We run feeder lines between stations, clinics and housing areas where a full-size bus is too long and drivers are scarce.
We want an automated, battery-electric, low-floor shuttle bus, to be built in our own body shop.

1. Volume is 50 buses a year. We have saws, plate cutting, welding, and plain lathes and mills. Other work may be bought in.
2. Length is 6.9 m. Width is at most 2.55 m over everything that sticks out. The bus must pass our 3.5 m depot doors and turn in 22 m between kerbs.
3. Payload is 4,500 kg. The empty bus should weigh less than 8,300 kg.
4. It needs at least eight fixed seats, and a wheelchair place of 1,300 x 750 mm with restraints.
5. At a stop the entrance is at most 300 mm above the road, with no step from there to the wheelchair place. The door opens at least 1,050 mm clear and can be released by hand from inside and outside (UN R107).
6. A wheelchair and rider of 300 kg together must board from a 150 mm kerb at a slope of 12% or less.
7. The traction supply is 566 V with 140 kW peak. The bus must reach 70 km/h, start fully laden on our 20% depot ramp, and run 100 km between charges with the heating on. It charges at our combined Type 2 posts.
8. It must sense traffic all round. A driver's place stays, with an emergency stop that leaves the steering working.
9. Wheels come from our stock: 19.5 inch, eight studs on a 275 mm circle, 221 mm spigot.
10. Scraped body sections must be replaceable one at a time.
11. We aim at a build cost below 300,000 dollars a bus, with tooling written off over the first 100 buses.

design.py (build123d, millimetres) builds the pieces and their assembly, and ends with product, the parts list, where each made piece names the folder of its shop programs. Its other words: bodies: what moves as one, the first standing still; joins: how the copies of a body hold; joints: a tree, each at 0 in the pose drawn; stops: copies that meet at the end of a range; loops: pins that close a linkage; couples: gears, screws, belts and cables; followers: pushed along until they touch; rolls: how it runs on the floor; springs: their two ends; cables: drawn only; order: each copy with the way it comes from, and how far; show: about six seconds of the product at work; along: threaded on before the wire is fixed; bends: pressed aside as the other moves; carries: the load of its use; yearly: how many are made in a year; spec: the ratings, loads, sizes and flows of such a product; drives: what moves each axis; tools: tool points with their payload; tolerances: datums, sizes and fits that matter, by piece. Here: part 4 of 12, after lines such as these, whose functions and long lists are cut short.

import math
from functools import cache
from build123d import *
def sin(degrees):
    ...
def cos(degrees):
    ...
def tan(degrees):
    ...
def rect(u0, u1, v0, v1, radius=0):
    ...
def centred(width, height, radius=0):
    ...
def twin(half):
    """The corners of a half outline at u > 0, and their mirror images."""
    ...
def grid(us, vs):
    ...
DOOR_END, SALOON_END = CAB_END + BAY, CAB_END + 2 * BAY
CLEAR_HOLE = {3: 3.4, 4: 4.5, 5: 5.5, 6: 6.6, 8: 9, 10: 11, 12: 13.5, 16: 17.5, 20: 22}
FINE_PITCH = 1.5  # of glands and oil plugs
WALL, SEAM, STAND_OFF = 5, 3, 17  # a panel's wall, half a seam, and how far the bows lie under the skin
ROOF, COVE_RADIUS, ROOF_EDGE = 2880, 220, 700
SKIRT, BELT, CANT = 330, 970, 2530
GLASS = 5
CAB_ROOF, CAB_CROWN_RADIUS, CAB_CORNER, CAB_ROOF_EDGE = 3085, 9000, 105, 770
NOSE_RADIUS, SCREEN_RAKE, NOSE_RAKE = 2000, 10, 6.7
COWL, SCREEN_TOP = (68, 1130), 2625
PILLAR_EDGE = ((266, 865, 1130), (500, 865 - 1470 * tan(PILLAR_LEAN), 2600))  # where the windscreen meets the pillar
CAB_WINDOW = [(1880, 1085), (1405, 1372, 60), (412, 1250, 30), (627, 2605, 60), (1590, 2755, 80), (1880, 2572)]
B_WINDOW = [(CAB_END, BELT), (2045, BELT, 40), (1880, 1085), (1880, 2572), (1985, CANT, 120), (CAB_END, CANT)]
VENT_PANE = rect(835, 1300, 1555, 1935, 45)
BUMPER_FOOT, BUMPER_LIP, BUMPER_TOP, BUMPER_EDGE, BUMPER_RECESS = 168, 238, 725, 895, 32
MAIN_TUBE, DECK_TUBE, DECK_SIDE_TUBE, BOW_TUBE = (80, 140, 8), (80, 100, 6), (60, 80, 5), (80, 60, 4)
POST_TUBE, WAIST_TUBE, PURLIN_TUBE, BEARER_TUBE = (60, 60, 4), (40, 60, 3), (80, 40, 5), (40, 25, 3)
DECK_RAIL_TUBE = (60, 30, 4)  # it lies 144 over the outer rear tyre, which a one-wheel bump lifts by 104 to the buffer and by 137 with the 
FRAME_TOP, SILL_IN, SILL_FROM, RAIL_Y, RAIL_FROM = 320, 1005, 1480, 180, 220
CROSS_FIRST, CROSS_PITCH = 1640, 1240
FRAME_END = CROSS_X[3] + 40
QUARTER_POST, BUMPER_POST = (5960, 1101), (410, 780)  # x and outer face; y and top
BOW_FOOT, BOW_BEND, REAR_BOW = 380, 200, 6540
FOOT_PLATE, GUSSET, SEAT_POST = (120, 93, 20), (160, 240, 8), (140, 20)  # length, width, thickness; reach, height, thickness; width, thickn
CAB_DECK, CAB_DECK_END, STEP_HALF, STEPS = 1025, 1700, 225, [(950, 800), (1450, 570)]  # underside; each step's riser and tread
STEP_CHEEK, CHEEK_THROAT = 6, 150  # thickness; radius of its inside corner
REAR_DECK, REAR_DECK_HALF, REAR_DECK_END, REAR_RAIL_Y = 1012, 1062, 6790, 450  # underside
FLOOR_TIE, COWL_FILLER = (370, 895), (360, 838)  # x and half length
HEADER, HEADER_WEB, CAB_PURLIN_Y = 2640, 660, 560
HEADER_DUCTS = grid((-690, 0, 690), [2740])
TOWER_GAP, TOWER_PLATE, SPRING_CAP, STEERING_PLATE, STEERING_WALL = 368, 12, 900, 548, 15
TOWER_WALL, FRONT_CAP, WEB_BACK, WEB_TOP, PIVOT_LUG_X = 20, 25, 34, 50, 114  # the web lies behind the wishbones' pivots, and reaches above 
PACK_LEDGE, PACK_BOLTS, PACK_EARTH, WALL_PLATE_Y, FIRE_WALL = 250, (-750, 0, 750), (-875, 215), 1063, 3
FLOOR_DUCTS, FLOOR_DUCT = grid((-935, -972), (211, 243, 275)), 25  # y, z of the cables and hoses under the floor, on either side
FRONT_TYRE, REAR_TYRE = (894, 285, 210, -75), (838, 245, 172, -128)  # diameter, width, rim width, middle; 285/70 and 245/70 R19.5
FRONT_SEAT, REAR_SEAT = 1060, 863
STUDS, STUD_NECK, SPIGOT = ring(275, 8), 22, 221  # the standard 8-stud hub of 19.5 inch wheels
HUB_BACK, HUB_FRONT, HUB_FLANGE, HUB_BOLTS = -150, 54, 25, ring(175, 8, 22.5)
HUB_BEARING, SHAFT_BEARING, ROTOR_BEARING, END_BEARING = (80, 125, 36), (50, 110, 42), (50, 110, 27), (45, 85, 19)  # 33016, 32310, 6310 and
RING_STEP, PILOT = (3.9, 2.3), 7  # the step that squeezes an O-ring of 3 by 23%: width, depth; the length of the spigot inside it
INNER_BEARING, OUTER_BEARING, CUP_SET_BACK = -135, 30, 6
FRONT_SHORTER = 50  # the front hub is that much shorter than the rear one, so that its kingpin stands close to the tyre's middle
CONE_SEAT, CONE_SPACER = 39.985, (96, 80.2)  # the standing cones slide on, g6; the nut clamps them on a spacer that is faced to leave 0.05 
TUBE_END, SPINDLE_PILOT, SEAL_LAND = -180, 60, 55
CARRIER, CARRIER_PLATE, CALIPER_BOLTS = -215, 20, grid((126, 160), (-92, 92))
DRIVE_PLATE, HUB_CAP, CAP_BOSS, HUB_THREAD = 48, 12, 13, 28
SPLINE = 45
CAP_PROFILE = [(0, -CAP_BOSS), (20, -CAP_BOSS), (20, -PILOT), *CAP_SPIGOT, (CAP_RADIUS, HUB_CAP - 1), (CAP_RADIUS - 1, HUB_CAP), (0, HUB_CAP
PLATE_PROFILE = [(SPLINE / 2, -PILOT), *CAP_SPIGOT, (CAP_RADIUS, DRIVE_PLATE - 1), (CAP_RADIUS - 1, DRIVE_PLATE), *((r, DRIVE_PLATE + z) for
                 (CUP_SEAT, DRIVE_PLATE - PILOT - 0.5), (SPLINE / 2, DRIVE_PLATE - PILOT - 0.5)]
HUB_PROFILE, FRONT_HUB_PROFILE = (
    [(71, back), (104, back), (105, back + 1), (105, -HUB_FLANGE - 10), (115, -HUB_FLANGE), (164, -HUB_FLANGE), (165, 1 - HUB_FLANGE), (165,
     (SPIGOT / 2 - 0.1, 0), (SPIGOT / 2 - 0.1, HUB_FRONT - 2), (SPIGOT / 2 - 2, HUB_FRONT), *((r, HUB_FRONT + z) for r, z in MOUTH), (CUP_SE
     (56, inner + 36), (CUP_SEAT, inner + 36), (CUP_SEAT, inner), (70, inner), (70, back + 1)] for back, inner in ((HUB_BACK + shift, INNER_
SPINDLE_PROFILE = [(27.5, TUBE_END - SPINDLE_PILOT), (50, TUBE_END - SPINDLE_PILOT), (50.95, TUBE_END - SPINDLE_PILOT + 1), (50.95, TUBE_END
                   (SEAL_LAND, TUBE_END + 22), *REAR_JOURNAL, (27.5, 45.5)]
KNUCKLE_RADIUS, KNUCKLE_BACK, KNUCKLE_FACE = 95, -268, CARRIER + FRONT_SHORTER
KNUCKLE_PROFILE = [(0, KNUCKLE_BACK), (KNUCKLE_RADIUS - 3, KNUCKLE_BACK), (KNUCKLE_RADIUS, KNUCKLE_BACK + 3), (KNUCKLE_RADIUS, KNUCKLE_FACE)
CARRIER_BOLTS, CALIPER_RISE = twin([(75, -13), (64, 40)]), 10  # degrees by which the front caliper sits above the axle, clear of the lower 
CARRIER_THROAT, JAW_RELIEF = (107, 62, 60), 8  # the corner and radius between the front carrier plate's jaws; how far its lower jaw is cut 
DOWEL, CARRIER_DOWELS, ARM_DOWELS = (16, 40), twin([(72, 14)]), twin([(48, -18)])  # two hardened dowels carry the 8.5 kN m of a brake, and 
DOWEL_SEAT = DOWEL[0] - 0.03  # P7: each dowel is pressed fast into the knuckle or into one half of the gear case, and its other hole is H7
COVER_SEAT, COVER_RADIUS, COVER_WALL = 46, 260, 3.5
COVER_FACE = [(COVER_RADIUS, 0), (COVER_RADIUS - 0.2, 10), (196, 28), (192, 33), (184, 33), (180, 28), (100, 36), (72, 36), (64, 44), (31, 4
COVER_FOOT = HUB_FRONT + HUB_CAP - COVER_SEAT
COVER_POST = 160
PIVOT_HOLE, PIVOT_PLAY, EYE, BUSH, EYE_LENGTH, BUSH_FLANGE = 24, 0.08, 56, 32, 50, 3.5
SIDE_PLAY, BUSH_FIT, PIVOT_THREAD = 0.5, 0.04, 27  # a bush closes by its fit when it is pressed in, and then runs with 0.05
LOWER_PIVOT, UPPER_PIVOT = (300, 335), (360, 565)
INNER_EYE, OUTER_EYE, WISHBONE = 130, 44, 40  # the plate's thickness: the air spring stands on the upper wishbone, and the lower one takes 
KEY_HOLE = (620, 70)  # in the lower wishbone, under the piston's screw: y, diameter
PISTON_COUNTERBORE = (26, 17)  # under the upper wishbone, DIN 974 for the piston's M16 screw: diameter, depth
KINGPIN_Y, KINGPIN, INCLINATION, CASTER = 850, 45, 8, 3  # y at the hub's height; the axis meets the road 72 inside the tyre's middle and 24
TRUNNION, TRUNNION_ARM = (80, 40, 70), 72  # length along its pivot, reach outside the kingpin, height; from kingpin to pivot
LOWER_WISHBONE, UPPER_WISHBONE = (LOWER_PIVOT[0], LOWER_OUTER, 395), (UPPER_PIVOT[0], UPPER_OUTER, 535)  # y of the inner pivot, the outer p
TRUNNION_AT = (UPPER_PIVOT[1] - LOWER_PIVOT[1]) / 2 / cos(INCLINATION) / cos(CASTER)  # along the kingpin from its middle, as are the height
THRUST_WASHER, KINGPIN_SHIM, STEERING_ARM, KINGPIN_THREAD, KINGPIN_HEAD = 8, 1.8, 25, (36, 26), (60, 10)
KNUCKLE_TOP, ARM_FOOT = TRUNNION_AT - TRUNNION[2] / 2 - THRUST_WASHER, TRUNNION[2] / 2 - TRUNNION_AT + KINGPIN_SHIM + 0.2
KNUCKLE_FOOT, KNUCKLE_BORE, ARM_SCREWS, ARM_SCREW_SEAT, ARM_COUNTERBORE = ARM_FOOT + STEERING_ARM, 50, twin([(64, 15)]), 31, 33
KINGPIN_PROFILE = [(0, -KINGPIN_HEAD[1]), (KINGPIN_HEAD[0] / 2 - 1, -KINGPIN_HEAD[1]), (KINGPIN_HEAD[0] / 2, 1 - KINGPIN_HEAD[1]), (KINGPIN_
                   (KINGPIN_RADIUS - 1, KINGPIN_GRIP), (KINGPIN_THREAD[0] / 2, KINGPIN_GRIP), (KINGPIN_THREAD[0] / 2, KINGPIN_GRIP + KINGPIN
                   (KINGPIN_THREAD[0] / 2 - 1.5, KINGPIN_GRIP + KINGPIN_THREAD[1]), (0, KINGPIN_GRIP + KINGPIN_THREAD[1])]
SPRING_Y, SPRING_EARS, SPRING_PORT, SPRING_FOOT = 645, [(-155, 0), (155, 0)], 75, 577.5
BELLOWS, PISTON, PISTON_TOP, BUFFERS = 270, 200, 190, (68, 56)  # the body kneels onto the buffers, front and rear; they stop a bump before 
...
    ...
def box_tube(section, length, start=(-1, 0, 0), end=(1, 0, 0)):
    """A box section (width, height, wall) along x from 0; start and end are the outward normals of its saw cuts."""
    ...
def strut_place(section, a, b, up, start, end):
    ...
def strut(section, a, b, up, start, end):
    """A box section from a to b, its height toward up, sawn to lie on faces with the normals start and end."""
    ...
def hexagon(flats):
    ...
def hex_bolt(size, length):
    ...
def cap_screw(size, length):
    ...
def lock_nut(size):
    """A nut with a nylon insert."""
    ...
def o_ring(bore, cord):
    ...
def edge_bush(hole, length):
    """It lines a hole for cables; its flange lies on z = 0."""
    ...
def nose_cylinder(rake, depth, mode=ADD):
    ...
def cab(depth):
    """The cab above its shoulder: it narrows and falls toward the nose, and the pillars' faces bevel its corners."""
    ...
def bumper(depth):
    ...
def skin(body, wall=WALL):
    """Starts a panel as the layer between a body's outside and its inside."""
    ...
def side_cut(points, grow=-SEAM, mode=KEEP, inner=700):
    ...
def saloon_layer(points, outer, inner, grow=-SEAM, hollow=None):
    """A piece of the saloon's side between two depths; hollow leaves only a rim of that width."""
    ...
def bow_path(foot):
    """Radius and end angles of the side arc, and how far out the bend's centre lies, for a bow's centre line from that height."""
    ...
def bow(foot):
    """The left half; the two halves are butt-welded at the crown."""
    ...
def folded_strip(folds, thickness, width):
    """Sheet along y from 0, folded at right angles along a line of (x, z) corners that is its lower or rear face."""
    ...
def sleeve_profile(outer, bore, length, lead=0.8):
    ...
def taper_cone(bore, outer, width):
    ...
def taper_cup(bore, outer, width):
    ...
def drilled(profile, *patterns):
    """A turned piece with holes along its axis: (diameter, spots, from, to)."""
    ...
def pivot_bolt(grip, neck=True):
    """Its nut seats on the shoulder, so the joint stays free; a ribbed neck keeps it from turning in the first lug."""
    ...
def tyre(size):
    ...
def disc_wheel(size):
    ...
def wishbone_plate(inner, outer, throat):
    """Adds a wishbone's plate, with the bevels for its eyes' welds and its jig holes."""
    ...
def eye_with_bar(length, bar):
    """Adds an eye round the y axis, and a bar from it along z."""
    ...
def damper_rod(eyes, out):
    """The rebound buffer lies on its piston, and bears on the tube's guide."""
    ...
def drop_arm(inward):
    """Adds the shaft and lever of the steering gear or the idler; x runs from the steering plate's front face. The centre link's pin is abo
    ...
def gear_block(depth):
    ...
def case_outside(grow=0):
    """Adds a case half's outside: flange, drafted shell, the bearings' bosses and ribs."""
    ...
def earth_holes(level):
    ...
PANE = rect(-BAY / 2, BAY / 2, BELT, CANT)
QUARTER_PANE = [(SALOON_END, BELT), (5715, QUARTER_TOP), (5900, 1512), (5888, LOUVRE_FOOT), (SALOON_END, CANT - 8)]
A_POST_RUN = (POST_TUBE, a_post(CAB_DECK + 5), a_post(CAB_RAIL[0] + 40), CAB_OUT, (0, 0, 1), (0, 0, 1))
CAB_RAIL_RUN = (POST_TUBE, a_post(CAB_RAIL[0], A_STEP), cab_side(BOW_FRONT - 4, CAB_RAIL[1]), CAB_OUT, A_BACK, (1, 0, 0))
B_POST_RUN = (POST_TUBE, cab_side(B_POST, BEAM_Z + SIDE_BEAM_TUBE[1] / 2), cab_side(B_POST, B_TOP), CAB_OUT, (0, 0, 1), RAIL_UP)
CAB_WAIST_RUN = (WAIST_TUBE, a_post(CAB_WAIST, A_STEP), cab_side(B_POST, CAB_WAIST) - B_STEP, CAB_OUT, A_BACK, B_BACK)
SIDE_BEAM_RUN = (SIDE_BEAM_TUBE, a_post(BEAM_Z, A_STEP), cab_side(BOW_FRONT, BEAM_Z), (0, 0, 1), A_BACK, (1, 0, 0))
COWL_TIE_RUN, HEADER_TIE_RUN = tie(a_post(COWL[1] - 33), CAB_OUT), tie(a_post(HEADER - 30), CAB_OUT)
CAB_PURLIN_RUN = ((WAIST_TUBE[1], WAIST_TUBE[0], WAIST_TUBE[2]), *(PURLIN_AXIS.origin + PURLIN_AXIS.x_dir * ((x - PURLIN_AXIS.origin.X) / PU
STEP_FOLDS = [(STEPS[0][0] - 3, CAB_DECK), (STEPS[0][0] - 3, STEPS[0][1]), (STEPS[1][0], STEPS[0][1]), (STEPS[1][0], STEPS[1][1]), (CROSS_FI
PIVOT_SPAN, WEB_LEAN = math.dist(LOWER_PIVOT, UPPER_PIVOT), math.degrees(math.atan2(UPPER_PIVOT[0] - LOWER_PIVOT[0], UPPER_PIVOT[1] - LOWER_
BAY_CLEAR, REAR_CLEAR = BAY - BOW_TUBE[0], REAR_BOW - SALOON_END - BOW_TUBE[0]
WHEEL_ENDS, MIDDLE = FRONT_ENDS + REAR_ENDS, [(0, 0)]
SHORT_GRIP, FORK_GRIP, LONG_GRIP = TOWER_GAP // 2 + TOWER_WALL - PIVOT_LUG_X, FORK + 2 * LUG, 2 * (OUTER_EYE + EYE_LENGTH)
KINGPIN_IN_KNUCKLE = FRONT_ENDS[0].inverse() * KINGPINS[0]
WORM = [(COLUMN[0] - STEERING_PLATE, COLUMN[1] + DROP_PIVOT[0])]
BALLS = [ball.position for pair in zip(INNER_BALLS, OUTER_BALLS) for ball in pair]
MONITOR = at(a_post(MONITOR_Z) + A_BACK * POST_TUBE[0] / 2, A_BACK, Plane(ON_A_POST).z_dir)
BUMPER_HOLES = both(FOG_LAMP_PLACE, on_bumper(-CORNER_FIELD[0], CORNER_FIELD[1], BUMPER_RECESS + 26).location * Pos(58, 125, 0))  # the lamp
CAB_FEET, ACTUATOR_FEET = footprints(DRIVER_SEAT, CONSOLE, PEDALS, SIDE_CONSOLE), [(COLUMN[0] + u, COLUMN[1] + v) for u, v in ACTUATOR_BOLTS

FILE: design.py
def make_front_bumper():
    with BuildPart() as part:
        skin(bumper)
        pad(FRONT, twin([(BUMPER_EDGE - SEAM, BUMPER_FOOT), (BUMPER_EDGE - SEAM, BUMPER_TOP), (616, BUMPER_TOP), (562, 638, 3)]), -100, 237, KEEP)
        for place in BUMPER_HOLES:
            holes(Plane(place), [(0, 0)], 12, -10, 0)
    return part.part


def make_windscreen():
    (_, low, _), (_, high, _) = PILLAR_EDGE
    with BuildPart() as part:
        nose_cylinder(SCREEN_RAKE, 0)
        nose_cylinder(SCREEN_RAKE, GLASS + 2, CUT)
        pad(FRONT, twin([(low - 4, COWL[1] + SEAM), (high - 4, 2600), (CAB_ROOF_EDGE - 8, 2603), (CAB_ROOF_EDGE - 8, SCREEN_TOP - SEAM)]), 0, 700, KEEP)
    return part.part


def make_saloon_pane():
    return saloon_layer(PANE, 0, GLASS)


@cache
def make_left_quarter_pane():
    return saloon_layer(QUARTER_PANE, 0, GLASS)


def make_right_quarter_pane():
    return mirrored(make_left_quarter_pane())


@cache
def make_left_cab_pane():
    with BuildPart() as part:
        skin(cab, GLASS)
        side_cut(CAB_WINDOW)
        side_cut(VENT_PANE, 7, CUT)
        holes(SIDE, [POD_CABLE, MIRROR_CABLE], 20, 800, 1200)
    return part.part


def make_right_cab_pane():
    return mirrored(make_left_cab_pane())


@cache
def make_left_pillar_pane():
    with BuildPart() as part:
        skin(cab, GLASS)
        side_cut(B_WINDOW)
    return part.part


def make_right_pillar_pane():
    return mirrored(make_left_pillar_pane())


def make_sill():
    return box_tube(MAIN_TUBE, FRAME_END - SILL_FROM)


def make_cross_member():
    with BuildPart() as part:
        add(box_tube(MAIN_TUBE, 2 * SILL_IN))
        holes(SIDE, [(SILL_IN + y, z - FRAME_TOP + 70) for y, z in FLOOR_DUCTS], FLOOR_DUCT, -50, 50)
        holes(SIDE, [(SILL_IN - y, z - FRAME_TOP + 70) for y, z in FLOOR_DUCTS], FLOOR_DUCT, -50, 50)
        holes(SIDE, [(SILL_IN + PACK_EARTH[0], PACK_EARTH[1] - FRAME_TOP + 70)], 8, 0, 50)
    return part.part


def make_floor_duct_bush():
    return edge_bush(FLOOR_DUCT, MAIN_TUBE[0] + 2)


def make_pack_ledge():
    return plate(centred(50, 1700, 5), 15, {12: grid([0], PACK_BOLTS)})


def make_fire_wall():
    """It is seam-welded to both sills and both cross members, and shuts a battery bay and its cables off from the saloon."""
    return plate(centred(CROSS_PITCH - MAIN_TUBE[0], 2 * SILL_IN), FIRE_WALL)


def make_floor_bearer():
    return box_tube(BEARER_TUBE, CROSS_PITCH - MAIN_TUBE[0])


def make_front_rail():
    return box_tube(MAIN_TUBE, CROSS_FIRST - 40 - RAIL_FROM)


def make_bumper_beam():
    return box_tube(DECK_TUBE, 1120)


def make_tower_plate():
    """It straddles the front rails and carries the wishbones' pivots and the cab's deck."""
    half = [(RAIL_Y + 40.3, FRAME_TOP), (RAIL_Y + 40.3, 200), (300, 230, 30), (410, 330, 60), (450, 700, 100), (640, 880, 40), (640, CAB_DECK),
            (STEP_HALF + STEP_CHEEK, CAB_DECK), (STEP_HALF + STEP_CHEEK, 760, 10)]
    return plate(twin(half), TOWER_WALL, {PIVOT_HOLE: twin([LOWER_PIVOT, UPPER_PIVOT]), 200: [(0, 540)], 60: twin([(DAMPER_Y, DAMPER_EYES[1])])})


def make_tower_web():
    """It boxes the tower, and takes the braking force down to the rail."""
    foot = (LOWER_PIVOT[0] - RAIL_Y - MAIN_TUBE[0] / 2 - 0.5 - (WEB_BACK + TOWER_WALL) * cos(WEB_LEAN)) / sin(WEB_LEAN)
    return plate(rect(-TOWER_GAP / 2, TOWER_GAP / 2, -PIVOT_SPAN - WEB_TOP, foot), TOWER_WALL)


def make_pivot_lug():
    """With the tower plate it makes a fork for each wishbone's eye."""
    return plate([(-WEB_BACK, -WEB_TOP), (28, -32, 26), (28, PIVOT_SPAN + 32, 26), (-WEB_BACK, PIVOT_SPAN + WEB_TOP)], LUG, {PIVOT_HOLE: [(0, 0), (0, PIVOT_SPAN)]})


def make_front_spring_cap():
    half = TOWER_GAP / 2
    return plate(twin([(half, -230), (half, 20), (70, 125, 30)]), FRONT_CAP, {10: SPRING_EARS, 26: [(0, SPRING_PORT)]})


def make_steering_plate():
    half = [(RAIL_Y + 40.3, FRAME_TOP), (RAIL_Y + 40.3, 220), (300, 250, 30), (510, 520, 60), (510, CAB_DECK)]
    bolts = [(s * y + u, z + v) for s in (-1, 1) for y, z in [DROP_PIVOT] for u, v in GEAR_BOLTS]
    slots = [rect(*sorted((s * (DROP_PIVOT[0] - 32), s * 600)), DROP_PIVOT[1] - 30, DROP_PIVOT[1] + 30, 28) for s in (-1, 1)]
    return plate(twin(half), STEERING_WALL, {CLEAR_HOLE[16]: bolts, 50: twin([(DROP_PIVOT[0] - DROP_ARM[0], DROP_PIVOT[1] - DROP_ARM[1])])}, [rect(-220, 220, 440, 900, 80), *slots])


def make_splash_wall():
    """Behind a front wheel."""
    points = [(STEP_HALF + STEP_CHEEK, 200), (SILL_IN + 75, 200), (1112, 700), (1112, CAB_DECK), (STEP_HALF + STEP_CHEEK, CAB_DECK)]
    return plate(points, 4)


def make_foot_plate():
    """It is welded into both corners of the sill, and carries the whole section of a bow's foot."""
    length, width, thickness = FOOT_PLATE
    return plate(rect(-length / 2, length / 2, -SILL_IN - width, -SILL_IN, 3), thickness)


def make_bow_foot():
    return box_tube(BOW_TUBE, BOW_FOOT - FRAME_TOP - FOOT_PLATE[2], end=(cos(bow_path(BOW_FOOT)[1]), 0, -sin(bow_path(BOW_FOOT)[1])))


def make_bow():
    return bow(BOW_FOOT)


def make_wall_rail():
    return box_tube(WAIST_TUBE, BAY_CLEAR)


def make_wall_plate():
    """The shear panel under a window, welded to sill, bows and waist rail."""
    half, notch = BAY_CLEAR / 2, (FOOT_PLATE[0] - BOW_TUBE[0]) / 2
    return plate([(half + x, z) for x, z in twin([(half - notch, 0), (half - notch, FOOT_PLATE[2]), (half, FOOT_PLATE[2]), (half, BELT + 10 - FRAME_TOP)])], 3)


def make_handrail():
    """Beside the wheelchair's place."""
    return turned(rect(POLE[0] / 2 - POLE[1], POLE[0] / 2, 0, BAY_CLEAR))


def make_roof_bearer():
    """It carries a roof panel between the bows."""
    return box_tube(BEARER_TUBE, 2 * ROOF_EDGE - PURLIN_TUBE[0])


def make_purlin():
    with BuildPart() as part:
        add(box_tube(PURLIN_TUBE, BAY_CLEAR))
        holes(PLAN, [(x + u, v) for x in PURLIN_POLES for u, v in POLE_SCREWS], 5, -PURLIN_TUBE[1], 0)
    return part.part


def make_link_hanger():
    points = [(FRAME_END, 195), (FRAME_END + 135, 235, 50), (FRAME_END + 135, 640, 80), (FRAME_END + 240, ROLL_SEAT_Z - 8, 15), (FRAME_END + 385, ROLL_SEAT_Z - 8, 8), (FRAME_END + 385, REAR_DECK - 15), (FRAME_END, REAR_DECK - 15)]
    return plate(points, TOWER_PLATE, {PIVOT_HOLE: [(LINK_X - LINK, z) for z in LINK_Z]})


def make_deck_cross_tube():
    return box_tube(DECK_TUBE, 2 * REAR_DECK_HALF)


def make_deck_side_rail():
    return box_tube(DECK_RAIL_TUBE, REAR_BOW - SALOON_END)


def make_rear_rail():
    """Two holes over the spring's cap clear the ends of its bolts."""
    with BuildPart() as part:
        add(box_tube(DECK_TUBE, REAR_BOW - 40 - FRAME_END))
        holes(PLAN, [(REAR_SPRING_X - FRAME_END + u, v) for u, v in SPRING_EARS], 12, -DECK_TUBE[1], 0)
    return part.part


def make_rear_spring_cap():
    return plate(rect(-185, 255, -110, 110, 30), TOWER_PLATE, {10: SPRING_EARS, 26: grid([0], (-SPRING_PORT, SPRING_PORT))})


def make_heel_wall():
    return plate(twin([(1095, FRAME_TOP), (1116, REAR_DECK - 100)]), 3)


def make_rear_splash_wall():
    return plate([(-600, 420), (-600, REAR_DECK - 100), (-1050, REAR_DECK - 100), (-1050, 420)], 4)


def make_rear_bow():
    return bow(REAR_DECK + 0.8)


def make_bow_gusset():
    """One on each face of a rear bow; it stands on the deck and its side rail."""
    reach, height, thickness = GUSSET
    y = REAR_DECK_HALF - 2
    return plate([(reach - y, DECK_TOP), (-y, DECK_TOP), (-y, REAR_DECK), (-y - 52, REAR_DECK), (-y - 58, DECK_TOP + height), (-y - 10, DECK_TOP + height), (reach - y, DECK_TOP + 15)], thickness)


def make_rear_cant_rail():
    return box_tube(WAIST_TUBE, REAR_CLEAR)


def make_rear_purlin():
    return box_tube(PURLIN_TUBE, REAR_CLEAR)


def make_quarter_post():
    return box_tube(WAIST_TUBE, CANT - WAIST_TUBE[1] - REAR_DECK)


def make_bumper_post():
    return box_tube(WAIST_TUBE, BUMPER_POST[1] - FRAME_TOP + 2)


def make_bumper_hanger():
    x = REAR_BOW + 40
    return plate([(x, REAR_DECK - 100), (REAR_DECK_END - 60, 630), (REAR_DECK_END + 5, 630), (REAR_DECK_END + 5, 760), (REAR_DECK_END - 10, REAR_DECK), (x, REAR_DECK)], 10)


@cache
def make_left_side_beam():
    return strut(*SIDE_BEAM_RUN)


def make_right_side_beam():
    return mirrored(make_left_side_beam())


def make_floor_tie():
    return box_tube(POST_TUBE, 2 * FLOOR_TIE[1])


def make_cowl_filler():
    """It shuts the cab between its deck and the cowl tie."""
    return plate(rect(-COWL_FILLER[1], COWL_FILLER[1], CAB_DECK + 5, COWL_TIE_RUN[1].Z - POST_TUBE[1] / 2), 3)


def make_cab_steps():
    return folded_strip(STEP_FOLDS, 3, 2 * STEP_HALF)


def make_step_cheek():
    """It carries the front axle's load from the rear tower plate to the splash wall and the first cross member."""
    (x0, z0), (x1, z1) = STEPS
    return plate([(x0 - 20, CAB_DECK), (x0 - 20, z0 - 25), (x1 - 20, z0 - 25, CHEEK_THROAT), (x1 - 20, z1 - 25), (CROSS_FIRST - 30, FRAME_TOP), (CAB_DECK_END - 20, FRAME_TOP), (CAB_DECK_END - 20, CAB_DECK)], STEP_CHEEK)


def make_cab_deck():
    half = [(STEPS[0][0], STEP_HALF), (CAB_DECK_END, STEP_HALF), (CAB_DECK_END, 1122), (700, 1116, 600), (480, 1066, 160), (385, 915), (335, 895)]
    drilled = {CLEAR_HOLE[8]: ACTUATOR_FEET + CAB_FEET, 50: [COLUMN, *CAB_GROMMETS], 8: earth_holes(CAB_DECK + 5)}
    return plate([(x, y, *r) for y, x, *r in twin([(y, x, *r) for x, y, *r in half])], 5, drilled)


@cache
def make_left_a_post():
    with BuildPart() as part:
        add(strut(*A_POST_RUN))
        holes(Plane(strut_place(*A_POST_RUN).inverse() * MONITOR), MONITOR_SCREWS, 5, -2 * POST_TUBE[2], 1)
    return part.part


def make_right_a_post():
    return mirrored(make_left_a_post())


@cache
def make_left_b_post():
    return strut(*B_POST_RUN)


def make_right_b_post():
    return mirrored(make_left_b_post())


def make_roof_web():
    """It closes the step from the saloon's roof up to the cab's."""
    return plate(twin([(830, 2820, 100), (1000, 2700), (1062, 2700), (1055, 2925, 20), (960, 2985, 60), (450, 3058, 3000)]), 4)


@cache
def make_left_cab_rail():
    return strut(*CAB_RAIL_RUN)


def make_right_cab_rail():
    return mirrored(make_left_cab_rail())


def make_cab_waist():
    return strut(*CAB_WAIST_RUN)


def make_cowl_tie():
    return strut(*COWL_TIE_RUN)


def make_header_tie():
    return strut(*HEADER_TIE_RUN)

def crescent(nose, half, back, thickness, drilled):
    """A shelf whose front edge follows the windscreen."""
    with BuildPart() as part:
        rounds(PLAN, [(nose + NOSE_RADIUS, 0)], 2 * NOSE_RADIUS, 0, thickness)
        block(0, back, -half, half, 0, thickness, KEEP)
        for diameter, spots in drilled.items():
            holes(PLAN, spots, diameter, 0, thickness)
    return part.part


def make_cowl_plate():
    with BuildPart() as part:
        add(crescent(COWL[0] + 12, 825, 400, 6, {30: [(300, 700), (300, -700)], CLEAR_HOLE[8]: WIPER_BOLTS}))
        block(0, COWL[0] + 32, -190, 190, 0, 6, CUT)
    return part.part


def make_header_plate():
    return crescent(300, CAB_ROOF_EDGE - 10, HEADER_WEB + 10, 10, {CLEAR_HOLE[10]: BAR_BOLTS})


def make_header_web():
    return plate(twin([(CAB_ROOF_EDGE - 20, HEADER + 10), (CAB_ROOF_EDGE - 20, 2838), (300, 2866, 3000)]), 4, {50: HEADER_DUCTS})


def make_cab_purlin():
    return strut(*CAB_PURLIN_RUN)


def make_spindle():
    """Its pilot centres it in the axle tube, and its bevelled collar is butt-welded to the tube's end, with preheat."""
    return turned(SPINDLE_PROFILE)


def make_carrier_plate():
    half = [(-92, 80, 50), (60, 118, 40), (184, 116, 22), (184, 68, 20), (102, 62, 10)]
    return plate([*half, *((u, -v, r) for u, v, r in reversed(half))], CARRIER_PLATE, {AXLE_TUBE[0] + 0.2: MIDDLE, CLEAR_HOLE[16]: CALIPER_BOLTS})


def make_front_carrier_plate():
    """It straddles the stub axle, clear of the steering arm and the lower trunnion. Its seat is left bare, and its bolts are set with locking compound."""
    raised = lambda points: [(u * cos(CALIPER_RISE) - v * sin(CALIPER_RISE), u * sin(CALIPER_RISE) + v * cos(CALIPER_RISE), *rest) for u, v, *rest in points]
    jaw = lambda relief: [(112 + relief, 116, 15), (184, 116, 22), (184, 68, 20), CARRIER_THROAT]
    points = [(-98, 62, 30), (30, 84, 60), *raised([*jaw(0), *((u, -v, r) for u, v, r in reversed(jaw(JAW_RELIEF)))]), (50, -32, 10), (-98, -32, 10)]
    return plate(points, CARRIER_PLATE, {2 * SEAL_LAND + 0.4: MIDDLE, CLEAR_HOLE[16]: raised(CALIPER_BOLTS), CLEAR_HOLE[20]: CARRIER_BOLTS, DOWEL[0]: CARRIER_DOWELS})


def make_bolt_m20x45():
    return hex_bolt(20, 45)


def hub(profile, back):
    return drilled(profile, (STUD_NECK, STUDS, -HUB_FLANGE, 0), (16, HUB_BOLTS, back, back + HUB_THREAD + 4), (16, HUB_BOLTS, HUB_FRONT - HUB_THREAD, HUB_FRONT))


def make_hub():
    return hub(HUB_PROFILE, HUB_BACK)


def make_front_hub():
    return hub(FRONT_HUB_PROFILE, HUB_BACK + FRONT_SHORTER)


def spacer_profile(shorter):
    return sleeve_profile(*CONE_SPACER, OUTER_BEARING - INNER_BEARING - 2 * HUB_BEARING[2] - shorter)


def make_front_cone_spacer():
    return turned(spacer_profile(FRONT_SHORTER))


def make_rear_cone_spacer():
    return turned(spacer_profile(0))


def make_axle_bearing_cup():
    return taper_cup(*HUB_BEARING)


def make_axle_bearing_cone():
    return taper_cone(*HUB_BEARING)


def make_hub_seal():
    return sleeve(140, 110, 13)


def make_wheel_stud():
    neck = STUD_NECK / 2 + 0.02
    return turned([(0, 9), (14, 9), (16, 7), (16, 0), (neck, 0), (neck, 2 - HUB_FLANGE), (10, -HUB_FLANGE), (10, -78), (9, -79), (0, -79)])


def make_brake_disc():
    with BuildPart() as part:
        add(drilled([(71, -12), (115, -12), (115, -20), (188.5, -20), (188.5, 25), (109, 25), (109, 0), (71, 0)], (CLEAR_HOLE[16], HUB_BOLTS, -12, 0)))
        with PolarLocations(158, 24):
            Box(64, 16, 15, mode=CUT)
    return part.part


def make_screw_m16x40():
    return cap_screw(16, 40)


def make_hub_nut():
    with BuildPart() as part:
        add(sleeve(98, 75, 13))
        with PolarLocations(49, 4):
            Box(7, 8, 30, mode=CUT)
    return part.part


def caliper():
    with BuildPart() as part:
        pad(PLAN, [(112, -112, 10), (180, -112, 20), (216, -50, 60), (216, 50, 60), (180, 112, 20), (112, 112, 10)], CARRIER + CARRIER_PLATE, -92)
        holes(PLAN, MIDDLE, 383, HUB_BACK - 20.5, HUB_BACK + 25.5)
        rounds(PLAN, [(165, 0)], 110, CARRIER - 100, CARRIER + CARRIER_PLATE)
        holes(PLAN, CALIPER_BOLTS, 16, CARRIER + CARRIER_PLATE, HUB_BACK - 21)
    return part.part


def make_front_caliper():
    return caliper()


def make_rear_caliper():
    """The spring in its chamber parks the bus, and brakes it when the air fails."""
    diameter, length = SPRING_BRAKE
    with BuildPart() as part:
        add(caliper())
        spun([(0, 0), (diameter / 2, 0, 15), (diameter / 2, -length, 30), (0, -length)], Plane((SPRING_BRAKE_U, 0, SPRING_BRAKE_FACE)))
    return part.part


def make_half_shaft():
    """It is sawn to suit the welded axle, and floats by 0.5 between side gear and hub cap."""
    with BuildPart() as part:
        pad(PLAN, hexagon(SPLINE), 0, REAR_SEAT + HUB_FRONT + DRIVE_PLATE - CAP_BOSS - 20.5)
    return part.part


def make_drive_plate():
    with BuildPart() as part:
        add(drilled(PLATE_PROFILE, (CLEAR_HOLE[16], HUB_BOLTS, 0, DRIVE_PLATE)))
        pad(PLAN, hexagon(SPLINE + 0.2), -PILOT, DRIVE_PLATE, CUT)
    return part.part


def make_hub_cap():
    return drilled(CAP_PROFILE, (CLEAR_HOLE[16], HUB_BOLTS, 0, HUB_CAP), (12, MIDDLE, HUB_CAP - 16, HUB_CAP))


def make_hub_ring():
    return o_ring(HUB_BEARING[1], 3)


def make_drive_plate_bolt():
    return hex_bolt(16, 80)


def make_front_rim():
    return disc_wheel(FRONT_TYRE)


def make_front_tyre():
    return tyre(FRONT_TYRE)


def make_rear_rim():
    return disc_wheel(REAR_TYRE)


def make_rear_tyre():
    return tyre(REAR_TYRE)


def make_wheel_nut():
    with BuildPart() as part:
        pad(PLAN, hexagon(30), 0, 25)
        spun([(0, 0), (22, 0), (22, 4), (15, 8), (0, 8)])
        holes(PLAN, MIDDLE, 20, 0, 25)
    return part.part


def make_cover_post():
    with BuildPart() as part:
        pad(PLAN, hexagon(32), 0, COVER_POST)
        rounds(PLAN, MIDDLE, 12, -13, 0)
        holes(PLAN, MIDDLE, 12, COVER_POST - 20, COVER_POST)
    return part.part


def cover_dome(profile, drop):
    """A solid dome with four ribs and four creases."""
    with BuildPart() as part:
        spun(profile)
        for turn in range(0, 360, 90):
            rib = lambda width, *line: [Plane(Rot(0, 0, turn) * FRONT.location).offset(r) * outline([(-width, z - drop - 10), (width, z - drop - 10), (2, z - drop), (-2, z - drop)]) for r, z in line]
            loft(rib(12, (96, 35.5), (112, 41), (190, 36), (COVER_RADIUS - 16, 19), (COVER_RADIUS - 8, 11.5 + drop / 2)), ruled=True)
            loft([Rot(0, 0, 45) * section for section in rib(60, (74, 35.5), (100, 38.5), (178, 28))], ruled=True)
        beyond((0, 0, 0), (0, 0, -1))
    return part.part


def cover_outside():
    return cover_dome([(0, 0), *COVER_FACE, (28.6, COVER_FOOT + COVER_WALL), (0, COVER_FOOT + COVER_WALL)], 0)


def cover_inside():
    face = [(r - (COVER_WALL if z < 12 else 0), max(z - COVER_WALL + (z == 10), 0)) for r, z in COVER_FACE[:8]]
    return cover_dome([*face, (63, 44 - COVER_WALL), (34, 44 - COVER_WALL), (32, COVER_FOOT), (0, COVER_FOOT), (0, 0)], COVER_WALL)


def cover_openings():
    """The bolt's hole, five vents and two notches in the outer ring."""
    with BuildPart() as part:
        rounds(PLAN, MIDDLE, CLEAR_HOLE[12], COVER_FOOT - 1, COVER_FOOT + 8)
        for turn, width in [(54 + 4.5 * k, 8) for k in range(5)] + [(135, 34), (45, 16)]:
            blend(Plane(Rot(0, 0, turn)), [(0, rect(204, 248, -width / 2, width / 2, 3), 0), (50, rect(204, 248, -width / 2, width / 2, 3), 1)])
    return part.part


def make_wheel_cover():
    with BuildPart() as part:
        add(cover_outside())
        add(cover_inside(), mode=CUT)
        add(cover_openings(), mode=CUT)
    return part.part


def make_cover_bolt():
    with BuildPart() as part:
        spun([(0, -16.5), (6, -16.5), (6, 0), (28, 0), (28, 19, 3), (16, 23, 40), (0, 23)])
        pad(PLAN, hexagon(10), 14, 23, CUT)
    return part.part


@cache
def make_left_knuckle():
    """Stub axle and head are one piece, turned from quenched and tempered bar; the flats and the kingpin's bore are milled on the slant."""
    kingpin = Plane(KINGPIN_IN_KNUCKLE)
    with BuildPart() as part:
        spun(KNUCKLE_PROFILE)
        pad(kingpin, centred(300, 300), KNUCKLE_TOP, 150, CUT)
        pad(kingpin, rect(-150, 150, -TRUNNION[1], 150), -150, KNUCKLE_FOOT, CUT)
        holes(kingpin, MIDDLE, KNUCKLE_BORE, KNUCKLE_FOOT, KNUCKLE_TOP)
        holes(kingpin, ARM_SCREWS, CLEAR_HOLE[20], KNUCKLE_FOOT, KNUCKLE_TOP)
        holes(kingpin, ARM_SCREWS, ARM_COUNTERBORE, ARM_SCREW_SEAT, KNUCKLE_TOP)
        holes(PLAN, CARRIER_BOLTS, 20, KNUCKLE_FACE - 29, KNUCKLE_FACE)
        holes(PLAN, CARRIER_DOWELS, DOWEL_SEAT, KNUCKLE_FACE - DOWEL[1] / 2 - 1, KNUCKLE_FACE)
        holes(kingpin, ARM_DOWELS, DOWEL_SEAT, KNUCKLE_FOOT, KNUCKLE_FOOT + DOWEL[1] / 2 + 1)
    return part.part


def make_right_knuckle():
    return mirrored(make_left_knuckle())


def make_steering_arm():
    """It is dowelled and screwed under the knuckle's head, and the kingpin passes through it."""
    x, y = (-reach for reach in ARM_BALL)
    points = [(90, -34, 15), (90, 52, 25), (-90, 52, 80), (x - 28, y + 20, 26), (x - 28, y - 28, 26), (x + 15, y - 28, 25), (-105, -34, 30)]
    return plate(points, STEERING_ARM, {PIVOT_HOLE: [(x, y)], KINGPIN + 1: MIDDLE, 20: ARM_SCREWS, DOWEL[0]: ARM_DOWELS})


def make_steering_arm_screw():
    return cap_screw(20, 110)


def make_dowel():
    r, half = DOWEL[0] / 2, DOWEL[1] / 2
    return turned([(0, -half), (r - 0.8, -half), (r, 2 - half), (r, half - 2), (r - 0.8, half), (0, half)])


def make_kingpin_bush():
    return sleeve(KNUCKLE_BORE + BUSH_FIT, KINGPIN + BUSH_FIT, 50, 0.5)


@cache
def make_left_trunnion():
    """Its ends and its pivot lie askew by the caster angle; turned over, the upper one serves as the lower one."""
    length, outside, height = TRUNNION
    pivot = Plane(Rot(0, -CASTER, 0) * Pos(-TRUNNION_AT * sin(CASTER), TRUNNION_ARM, 0) * FRONT.location)
    with BuildPart() as part:
        block(-length, length, -outside, TRUNNION_ARM + EYE / 2, -height / 2, height / 2)
        pad(pivot, centred(400, 400), -length / 2, length / 2, KEEP)
        holes(PLAN, MIDDLE, KINGPIN, -height, height)
        holes(pivot, MIDDLE, PIVOT_HOLE, -length, length)
        holes(SIDE, MIDDLE, 12, 0, outside)
    return part.part


def make_right_trunnion():
    return mirrored(make_left_trunnion())


def make_thrust_washer():
    return sleeve(80, KINGPIN + 0.2, THRUST_WASHER)


def make_kingpin_shim():
    return sleeve(66, KINGPIN + 0.2, KINGPIN_SHIM, 0.2)


def make_kingpin():
    """Its head and its nut hold the two trunnions together; the nut seats on the shoulder, and the set screws only keep the pin from turning."""
    return turned(KINGPIN_PROFILE)


def make_kingpin_nut():
    with BuildPart() as part:
        pad(PLAN, hexagon(55), 0, 18)
        rounds(PLAN, MIDDLE, 50, 18, 23)
        holes(PLAN, MIDDLE, KINGPIN_THREAD[0], 0, 23)
        holes(PLAN, MIDDLE, KINGPIN_THREAD[0] + 1, 0, 3)
    return part.part


def make_kingpin_screw():
    return turned([(0, -20), (5.4, -20), (6, -19.4), (6, 0), (0, 0)])


def make_lower_wishbone():
    """Its eyes are butt-welded on from both faces, after the plate is warmed to 100 C."""
    y, diameter = KEY_HOLE
    with BuildPart() as part:
        wishbone_plate(*LOWER_WISHBONE)
        holes(PLAN, [(0, y)], diameter, 0, WISHBONE)
    return part.part


def make_upper_wishbone():
    """Its eyes are butt-welded on from both faces, after the plate is warmed to 100 C."""
    diameter, depth = PISTON_COUNTERBORE
    with BuildPart() as part:
        wishbone_plate(*UPPER_WISHBONE)
        holes(PLAN, [(0, SPRING_Y)], CLEAR_HOLE[16], 0, WISHBONE)
        holes(PLAN, [(0, SPRING_Y)], diameter, 0, depth)
    return part.part


def make_wishbone_eye():
    return turned(sleeve_profile(EYE, BUSH, EYE_LENGTH))


def make_damper_lug():
    return plate([(-38, 0), (38, 0), (28, 78, 24), (-28, 78, 24)], LUG, {PIVOT_HOLE: [(0, LUG_RISE)]})


def make_wishbone_bush():
    return turned([(PIVOT_HOLE / 2 + 0.005, -EYE_LENGTH), ((BUSH + BUSH_FIT) / 2, -EYE_LENGTH), ((BUSH + BUSH_FIT) / 2, 0), (24, 0), (24, BUSH_FLANGE), (PIVOT_HOLE / 2 + 0.005, BUSH_FLANGE)])


def make_inner_pivot_bolt():
    return pivot_bolt(SHORT_GRIP)


def make_pivot_nut():
    return lock_nut(20)


def make_outer_pivot_bolt():
    return pivot_bolt(LONG_GRIP, neck=False)


def make_spring_plate():
    with BuildPart() as part:
        rounds(PLAN, MIDDLE, 216, -6, 0)
        pad(PLAN, centred(348, 40, 8), -6, 0)
        holes(PLAN, [(0, SPRING_PORT)], 10, -6, 0)
        holes(PLAN, SPRING_EARS, CLEAR_HOLE[10], -6, 0)
    return part.part


def make_spring_bellows():
    top, outer, inner = SPRING_CAP - SPRING_FOOT - 6, BELLOWS / 2, PISTON / 2
    return turned([(98, top), (108, top), (outer, top - 34, 30), (outer, 110, 17), (inner, 110, 17), (inner, 150), (inner + 7, 150), (inner + 7, 119), (outer - 7, 119), (outer - 7, top - 38), (104, top - 6), (98, top - 6)])


def make_spring_piston():
    return turned([(8, 0), (60, 0), (60, 45), (PISTON / 2, 85), (PISTON / 2, PISTON_TOP, 15), (0, PISTON_TOP), (0, 30), (8, 30)])


def buffer(height):
    return turned([(0, 0), (80, 0), (68, height, 12), (0, height)])


def make_front_spring_buffer():
    return buffer(BUFFERS[0])


def make_rear_spring_buffer():
    return buffer(BUFFERS[1])


def make_bolt_m16x35():
    return hex_bolt(16, 35)


def make_front_damper_rod():
    """It moves a third as far as the wheel, and stops its fall before the upper wishbone meets the trunnion."""
    return damper_rod(FRONT_DAMPER_EYES, DAMPER_OUT[0])


def make_rubber_bush():
    """Rubber bonded on a steel sleeve, round the y axis; it is pressed into an eye, and lets this tilt in its fork."""
    _, bore, width = RUBBER_EYE
    half = [(PIVOT_HOLE / 2, FORK / 2 - SIDE_PLAY), (RUBBER_SLEEVE / 2, FORK / 2 - SIDE_PLAY), (RUBBER_SLEEVE / 2, width / 2 + 6), (bore / 2 + 0.3, width / 2)]
    with BuildPart() as part:
        spun([*half, *((r, -y) for r, y in reversed(half))], SIDE)
    return part.part


def make_damper_tube():
    with BuildPart() as part:
        eye_with_bar(40, 36)
        spun([(0, 36), (28, 36), (32, 44), (32, DAMPER_TUBE), (11, DAMPER_TUBE), (11, DAMPER_TUBE - DAMPER_GUIDE), (27, DAMPER_TUBE - DAMPER_GUIDE), (27, 48), (0, 48)])
    return part.part


def make_damper_rod():
    return damper_rod(DAMPER_EYES, DAMPER_OUT[1])


def make_fork_bolt():
    return pivot_bolt(FORK_GRIP)


def make_steering_gear_case():
    with BuildPart() as part:
        gear_block(135)
        rounds(PLAN, WORM, 90, -95, 118)
        holes(FRONT, MIDDLE, 134.4, -100.2, -59.8)
        holes(PLAN, WORM, 58.2, -60.2, 60.2)
        holes(PLAN, WORM, 36.1, 60, 118)
    return part.part


def make_drop_arm():
    with BuildPart() as part:
        drop_arm(1)
        rounds(FRONT, MIDDLE, 134, -100, -60)
        with Locations(FRONT.offset(WORM[0][0])):
            Torus(-WORM[0][1], 29.3, mode=CUT)
    return part.part


def make_steering_worm():
    with BuildPart() as part:
        spun([(0, -60), (29, -60), (29, 60), (18, 60), (18, 140), (0, 140)])
        pad(PLAN, hexagon(22.1), 105, 140, CUT)
    return part.part


def make_idler_bracket():
    with BuildPart() as part:
        gear_block(120)
        holes(FRONT, MIDDLE, 70.4, -100.2, -59.8)
    return part.part


def make_idler_arm():
    with BuildPart() as part:
        drop_arm(-1)
        rounds(FRONT, MIDDLE, 70, -100, -60)
    return part.part


def make_centre_link():
    half = CENTRE_LINK / 2
    with BuildPart() as part:
        block(-half, half, -DROP_PIVOT[0] - 30, DROP_PIVOT[0] + 30, -half, half)
        holes(FRONT, twin([(DROP_PIVOT[0], 0)]), LINK_BUSH[1], -half, half)
    return part.part


def make_centre_link_bush():
    return sleeve(LINK_BUSH[1] + BUSH_FIT, LINK_BUSH[0] + BUSH_FIT, CENTRE_LINK, 0.3)


def make_track_rod():
    """The toe is set with its clamped sleeve."""
    length = (BALLS[1] - BALLS[0]).length
    with BuildPart() as part:
        rounds(FRONT, MIDDLE, 26, 22, length - 20)
        rounds(SIDE, MIDDLE, 58, -9, 9)
        spun([(0, 28), (24, 28), (31, 18), (31, -9), (0, -9)], Plane((length, 0, 0)))
        rounds(FRONT, MIDDLE, 34, length - 220, length - 110)
        for x in (length - 215, length - 135):
            rounds(FRONT, MIDDLE, 42, x, x + 20)
        Sphere(18.05, mode=CUT)
        with Locations((length, 0, 0)):
            Sphere(OUTER_BALL / 2 + 0.05, mode=CUT)
    return part.part


def make_inner_ball_stud():
    with BuildPart() as part:
        spun([(0, -10), (11, -10), (11, -24), (22, -33), (22, -INNER_NECK), (0, -INNER_NECK)])
        Sphere(18)
        holes(PLAN, MIDDLE, 20, -INNER_NECK, INNER_THREAD - INNER_NECK)
    return part.part


def make_ball_stud():
    """Its neck runs out into the collar with a radius; the nut draws the collar onto the arm, so the shank isn't bent."""
    shank, neck, collar = (PIVOT_HOLE - PIVOT_PLAY) / 2, OUTER_NECK / 2, BALL_COLLAR / 2
    with BuildPart() as part:
        spun([(0, -10), (neck, -10), (neck, -29, 12), (collar, 4 - BALL_NECK), (collar, -BALL_NECK), (shank, -BALL_NECK), (shank, -BALL_NECK - 23), (10, -BALL_NECK - 23), (10, -BALL_NECK - 52), (0, -BALL_NECK - 52)])
        Sphere(OUTER_BALL / 2)
    return part.part


def make_column_actuator():
    with BuildPart() as part:
        pad(PLAN, rect(-48, 150, -112, 112, 16), 0, 10)
        pad(PLAN, rect(-48, 135, -78, 78, 40), 10, 80)
        rounds(PLAN, [(95, -39), (95, 39)], 74, 80, 200)
        holes(PLAN, MIDDLE, 40.1, 0, 80)
        holes(PLAN, MIDDLE, 70.2, 20, 60)
        holes(PLAN, ACTUATOR_BOLTS, CLEAR_HOLE[8], 0, 10)
        holes(PLAN, [(0, -52), (0, 52)], 8, 60, 80)
    return part.part


def make_actuator_rotor():
    with BuildPart() as part:
        spun([(0, 1), (20, 1), (20, 20.1), (35, 20.1), (35, 59.9), (20, 59.9), (20, 79), (0, 79)])
        pad(PLAN, hexagon(22.1), 0, 80, CUT)
    return part.part


def make_column_housing():
    foot = CAB_DECK + 85 - COLUMN_TOP
    upper = Plane(Rot(0, WHEEL_TILT, 0))
    with BuildPart() as part:
        pad(PLAN, centred(70, 130, 25), foot, foot + 8)
        rounds(PLAN, MIDDLE, 66, foot, 0)
        Sphere(60)
        rounds(upper, MIDDLE, 66, 0, COLUMN_REACH)
        holes(PLAN, MIDDLE, 26.1, foot, 0)
        holes(upper, MIDDLE, 26.1, 0, COLUMN_REACH)
        holes(PLAN, MIDDLE, 40.2, foot + 29.9, foot + 42.1)
        Sphere(40, mode=CUT)
        holes(PLAN, [(0, -52), (0, 52)], CLEAR_HOLE[8], foot, foot + 8)
    return part.part


def make_column_shaft():
    foot = CAB_DECK + 85 - COLUMN_TOP
    with BuildPart() as part:
        pad(PLAN, hexagon(22), DROP_PIVOT[1] + 108 - COLUMN_TOP, foot)
        spun([(0, foot), (13, foot), (13, foot + 30), (20, foot + 30), (20, foot + 42), (13, foot + 42), (13, -37), (26, -29), (26, -8.5), (0, -8.5)])
    return part.part


def make_steering_wheel():
    with BuildPart() as part:
        spun([(0, 8.5), (26, 8.5), (26, 29), (13, 37), (13, COLUMN_REACH + 0.5), (45, COLUMN_REACH + 0.5), (70, COLUMN_REACH + 60, 10), (0, COLUMN_REACH + 72)])
        with Locations((0, 0, COLUMN_REACH + 85)):
            Torus(208, 17)
        for turn in (0, 90, 270):
            loft([Plane(Rot(0, 0, turn) * FRONT.location).offset(r) * outline([(-w, z), (6 - w, z - 7), (w - 6, z - 7), (w, z), (w - 6, z + 7), (6 - w, z + 7)]) for r, w, z in ((40, 30, COLUMN_REACH + 46), (206, 16, COLUMN_REACH + 84))])
    return part.part

def make_gear_case():
    """One iron casting serves as both halves; it grows with the steel shafts, so the bearings keep their fit and preload when the oil is hot."""
    with BuildPart() as part:
        case_outside()
        blend(PLAN, [(0, CASE, 0), (CASE_FLOOR, CASE, -CASE_FLOOR * tan(CASE_DRAFT))], CUT)
        middle, width, deep = CASE_GROOVE
        extrude(outline(CASE, middle + width / 2) - outline(CASE, middle - width / 2), amount=deep, dir=(0, 0, 1), mode=CUT)
        holes(PLAN, MIDDLE, CASE_SEATS[0][3] + 2 * RING_STEP[0], CASE_BOSS - RING_STEP[1], CASE_BOSS)
        for diameter, start in ((36, OIL_FACE), (16, OIL_FACE - 16), (16 - FINE_PITCH, CASE_FLOOR - 1)):
            holes(PLAN, OIL_PORTS, diameter, start, CASE_BOSS)
        for u, (outer, depth, recess, way) in zip(SHAFT_U, CASE_SEATS):
            holes(PLAN, [(u, 0)], outer, CASE_FLOOR - 1, SHOULDER + depth)
            holes(PLAN, [(u, 0)], recess, CASE_FLOOR, SHOULDER + depth + 3)
            if way:
                holes(PLAN, [(u, 0)], way, CASE_FLOOR, CASE_BOSS)
        holes(PLAN, CASE_BOLTS, CLEAR_HOLE[12], 0, CASE_FLANGE)
        holes(PLAN, CASE_THREADS, 12, 0, CASE_FLANGE)
        holes(PLAN, CASE_DOWELS[:1], DOWEL_SEAT, 0, CASE_FLANGE)
        holes(PLAN, CASE_DOWELS[1:], DOWEL[0], 0, CASE_FLANGE)
        holes(PLAN, TUBE_BOLTS, 16, CASE_BOSS - 32, CASE_BOSS)
        holes(PLAN, [(SHAFT_U[3] + u, v) for u, v in MOTOR_BOLTS], 12, CASE_BOSS - 30, CASE_BOSS)
    return part.part


def make_case_cord():
    with BuildPart() as part:
        path = outline(CASE, CASE_GROOVE[0]).outer_wire()
        sweep(frame(path @ 0, path % 0, (0, 0, 1)) * Face(Wire.make_circle(CASE_CORD / 2)), path)
    return part.part


def oil_plug(height):
    with BuildPart() as part:
        spun([(0, -12), (7, -12), (8, -11), (8, 0), (11, 0), (11, height), (0, height)])
        pad(PLAN, hexagon(8), height - 7, height, CUT)
    return part.part


def make_oil_plug():
    return oil_plug(4.5)


def make_breather():
    return oil_plug(24)
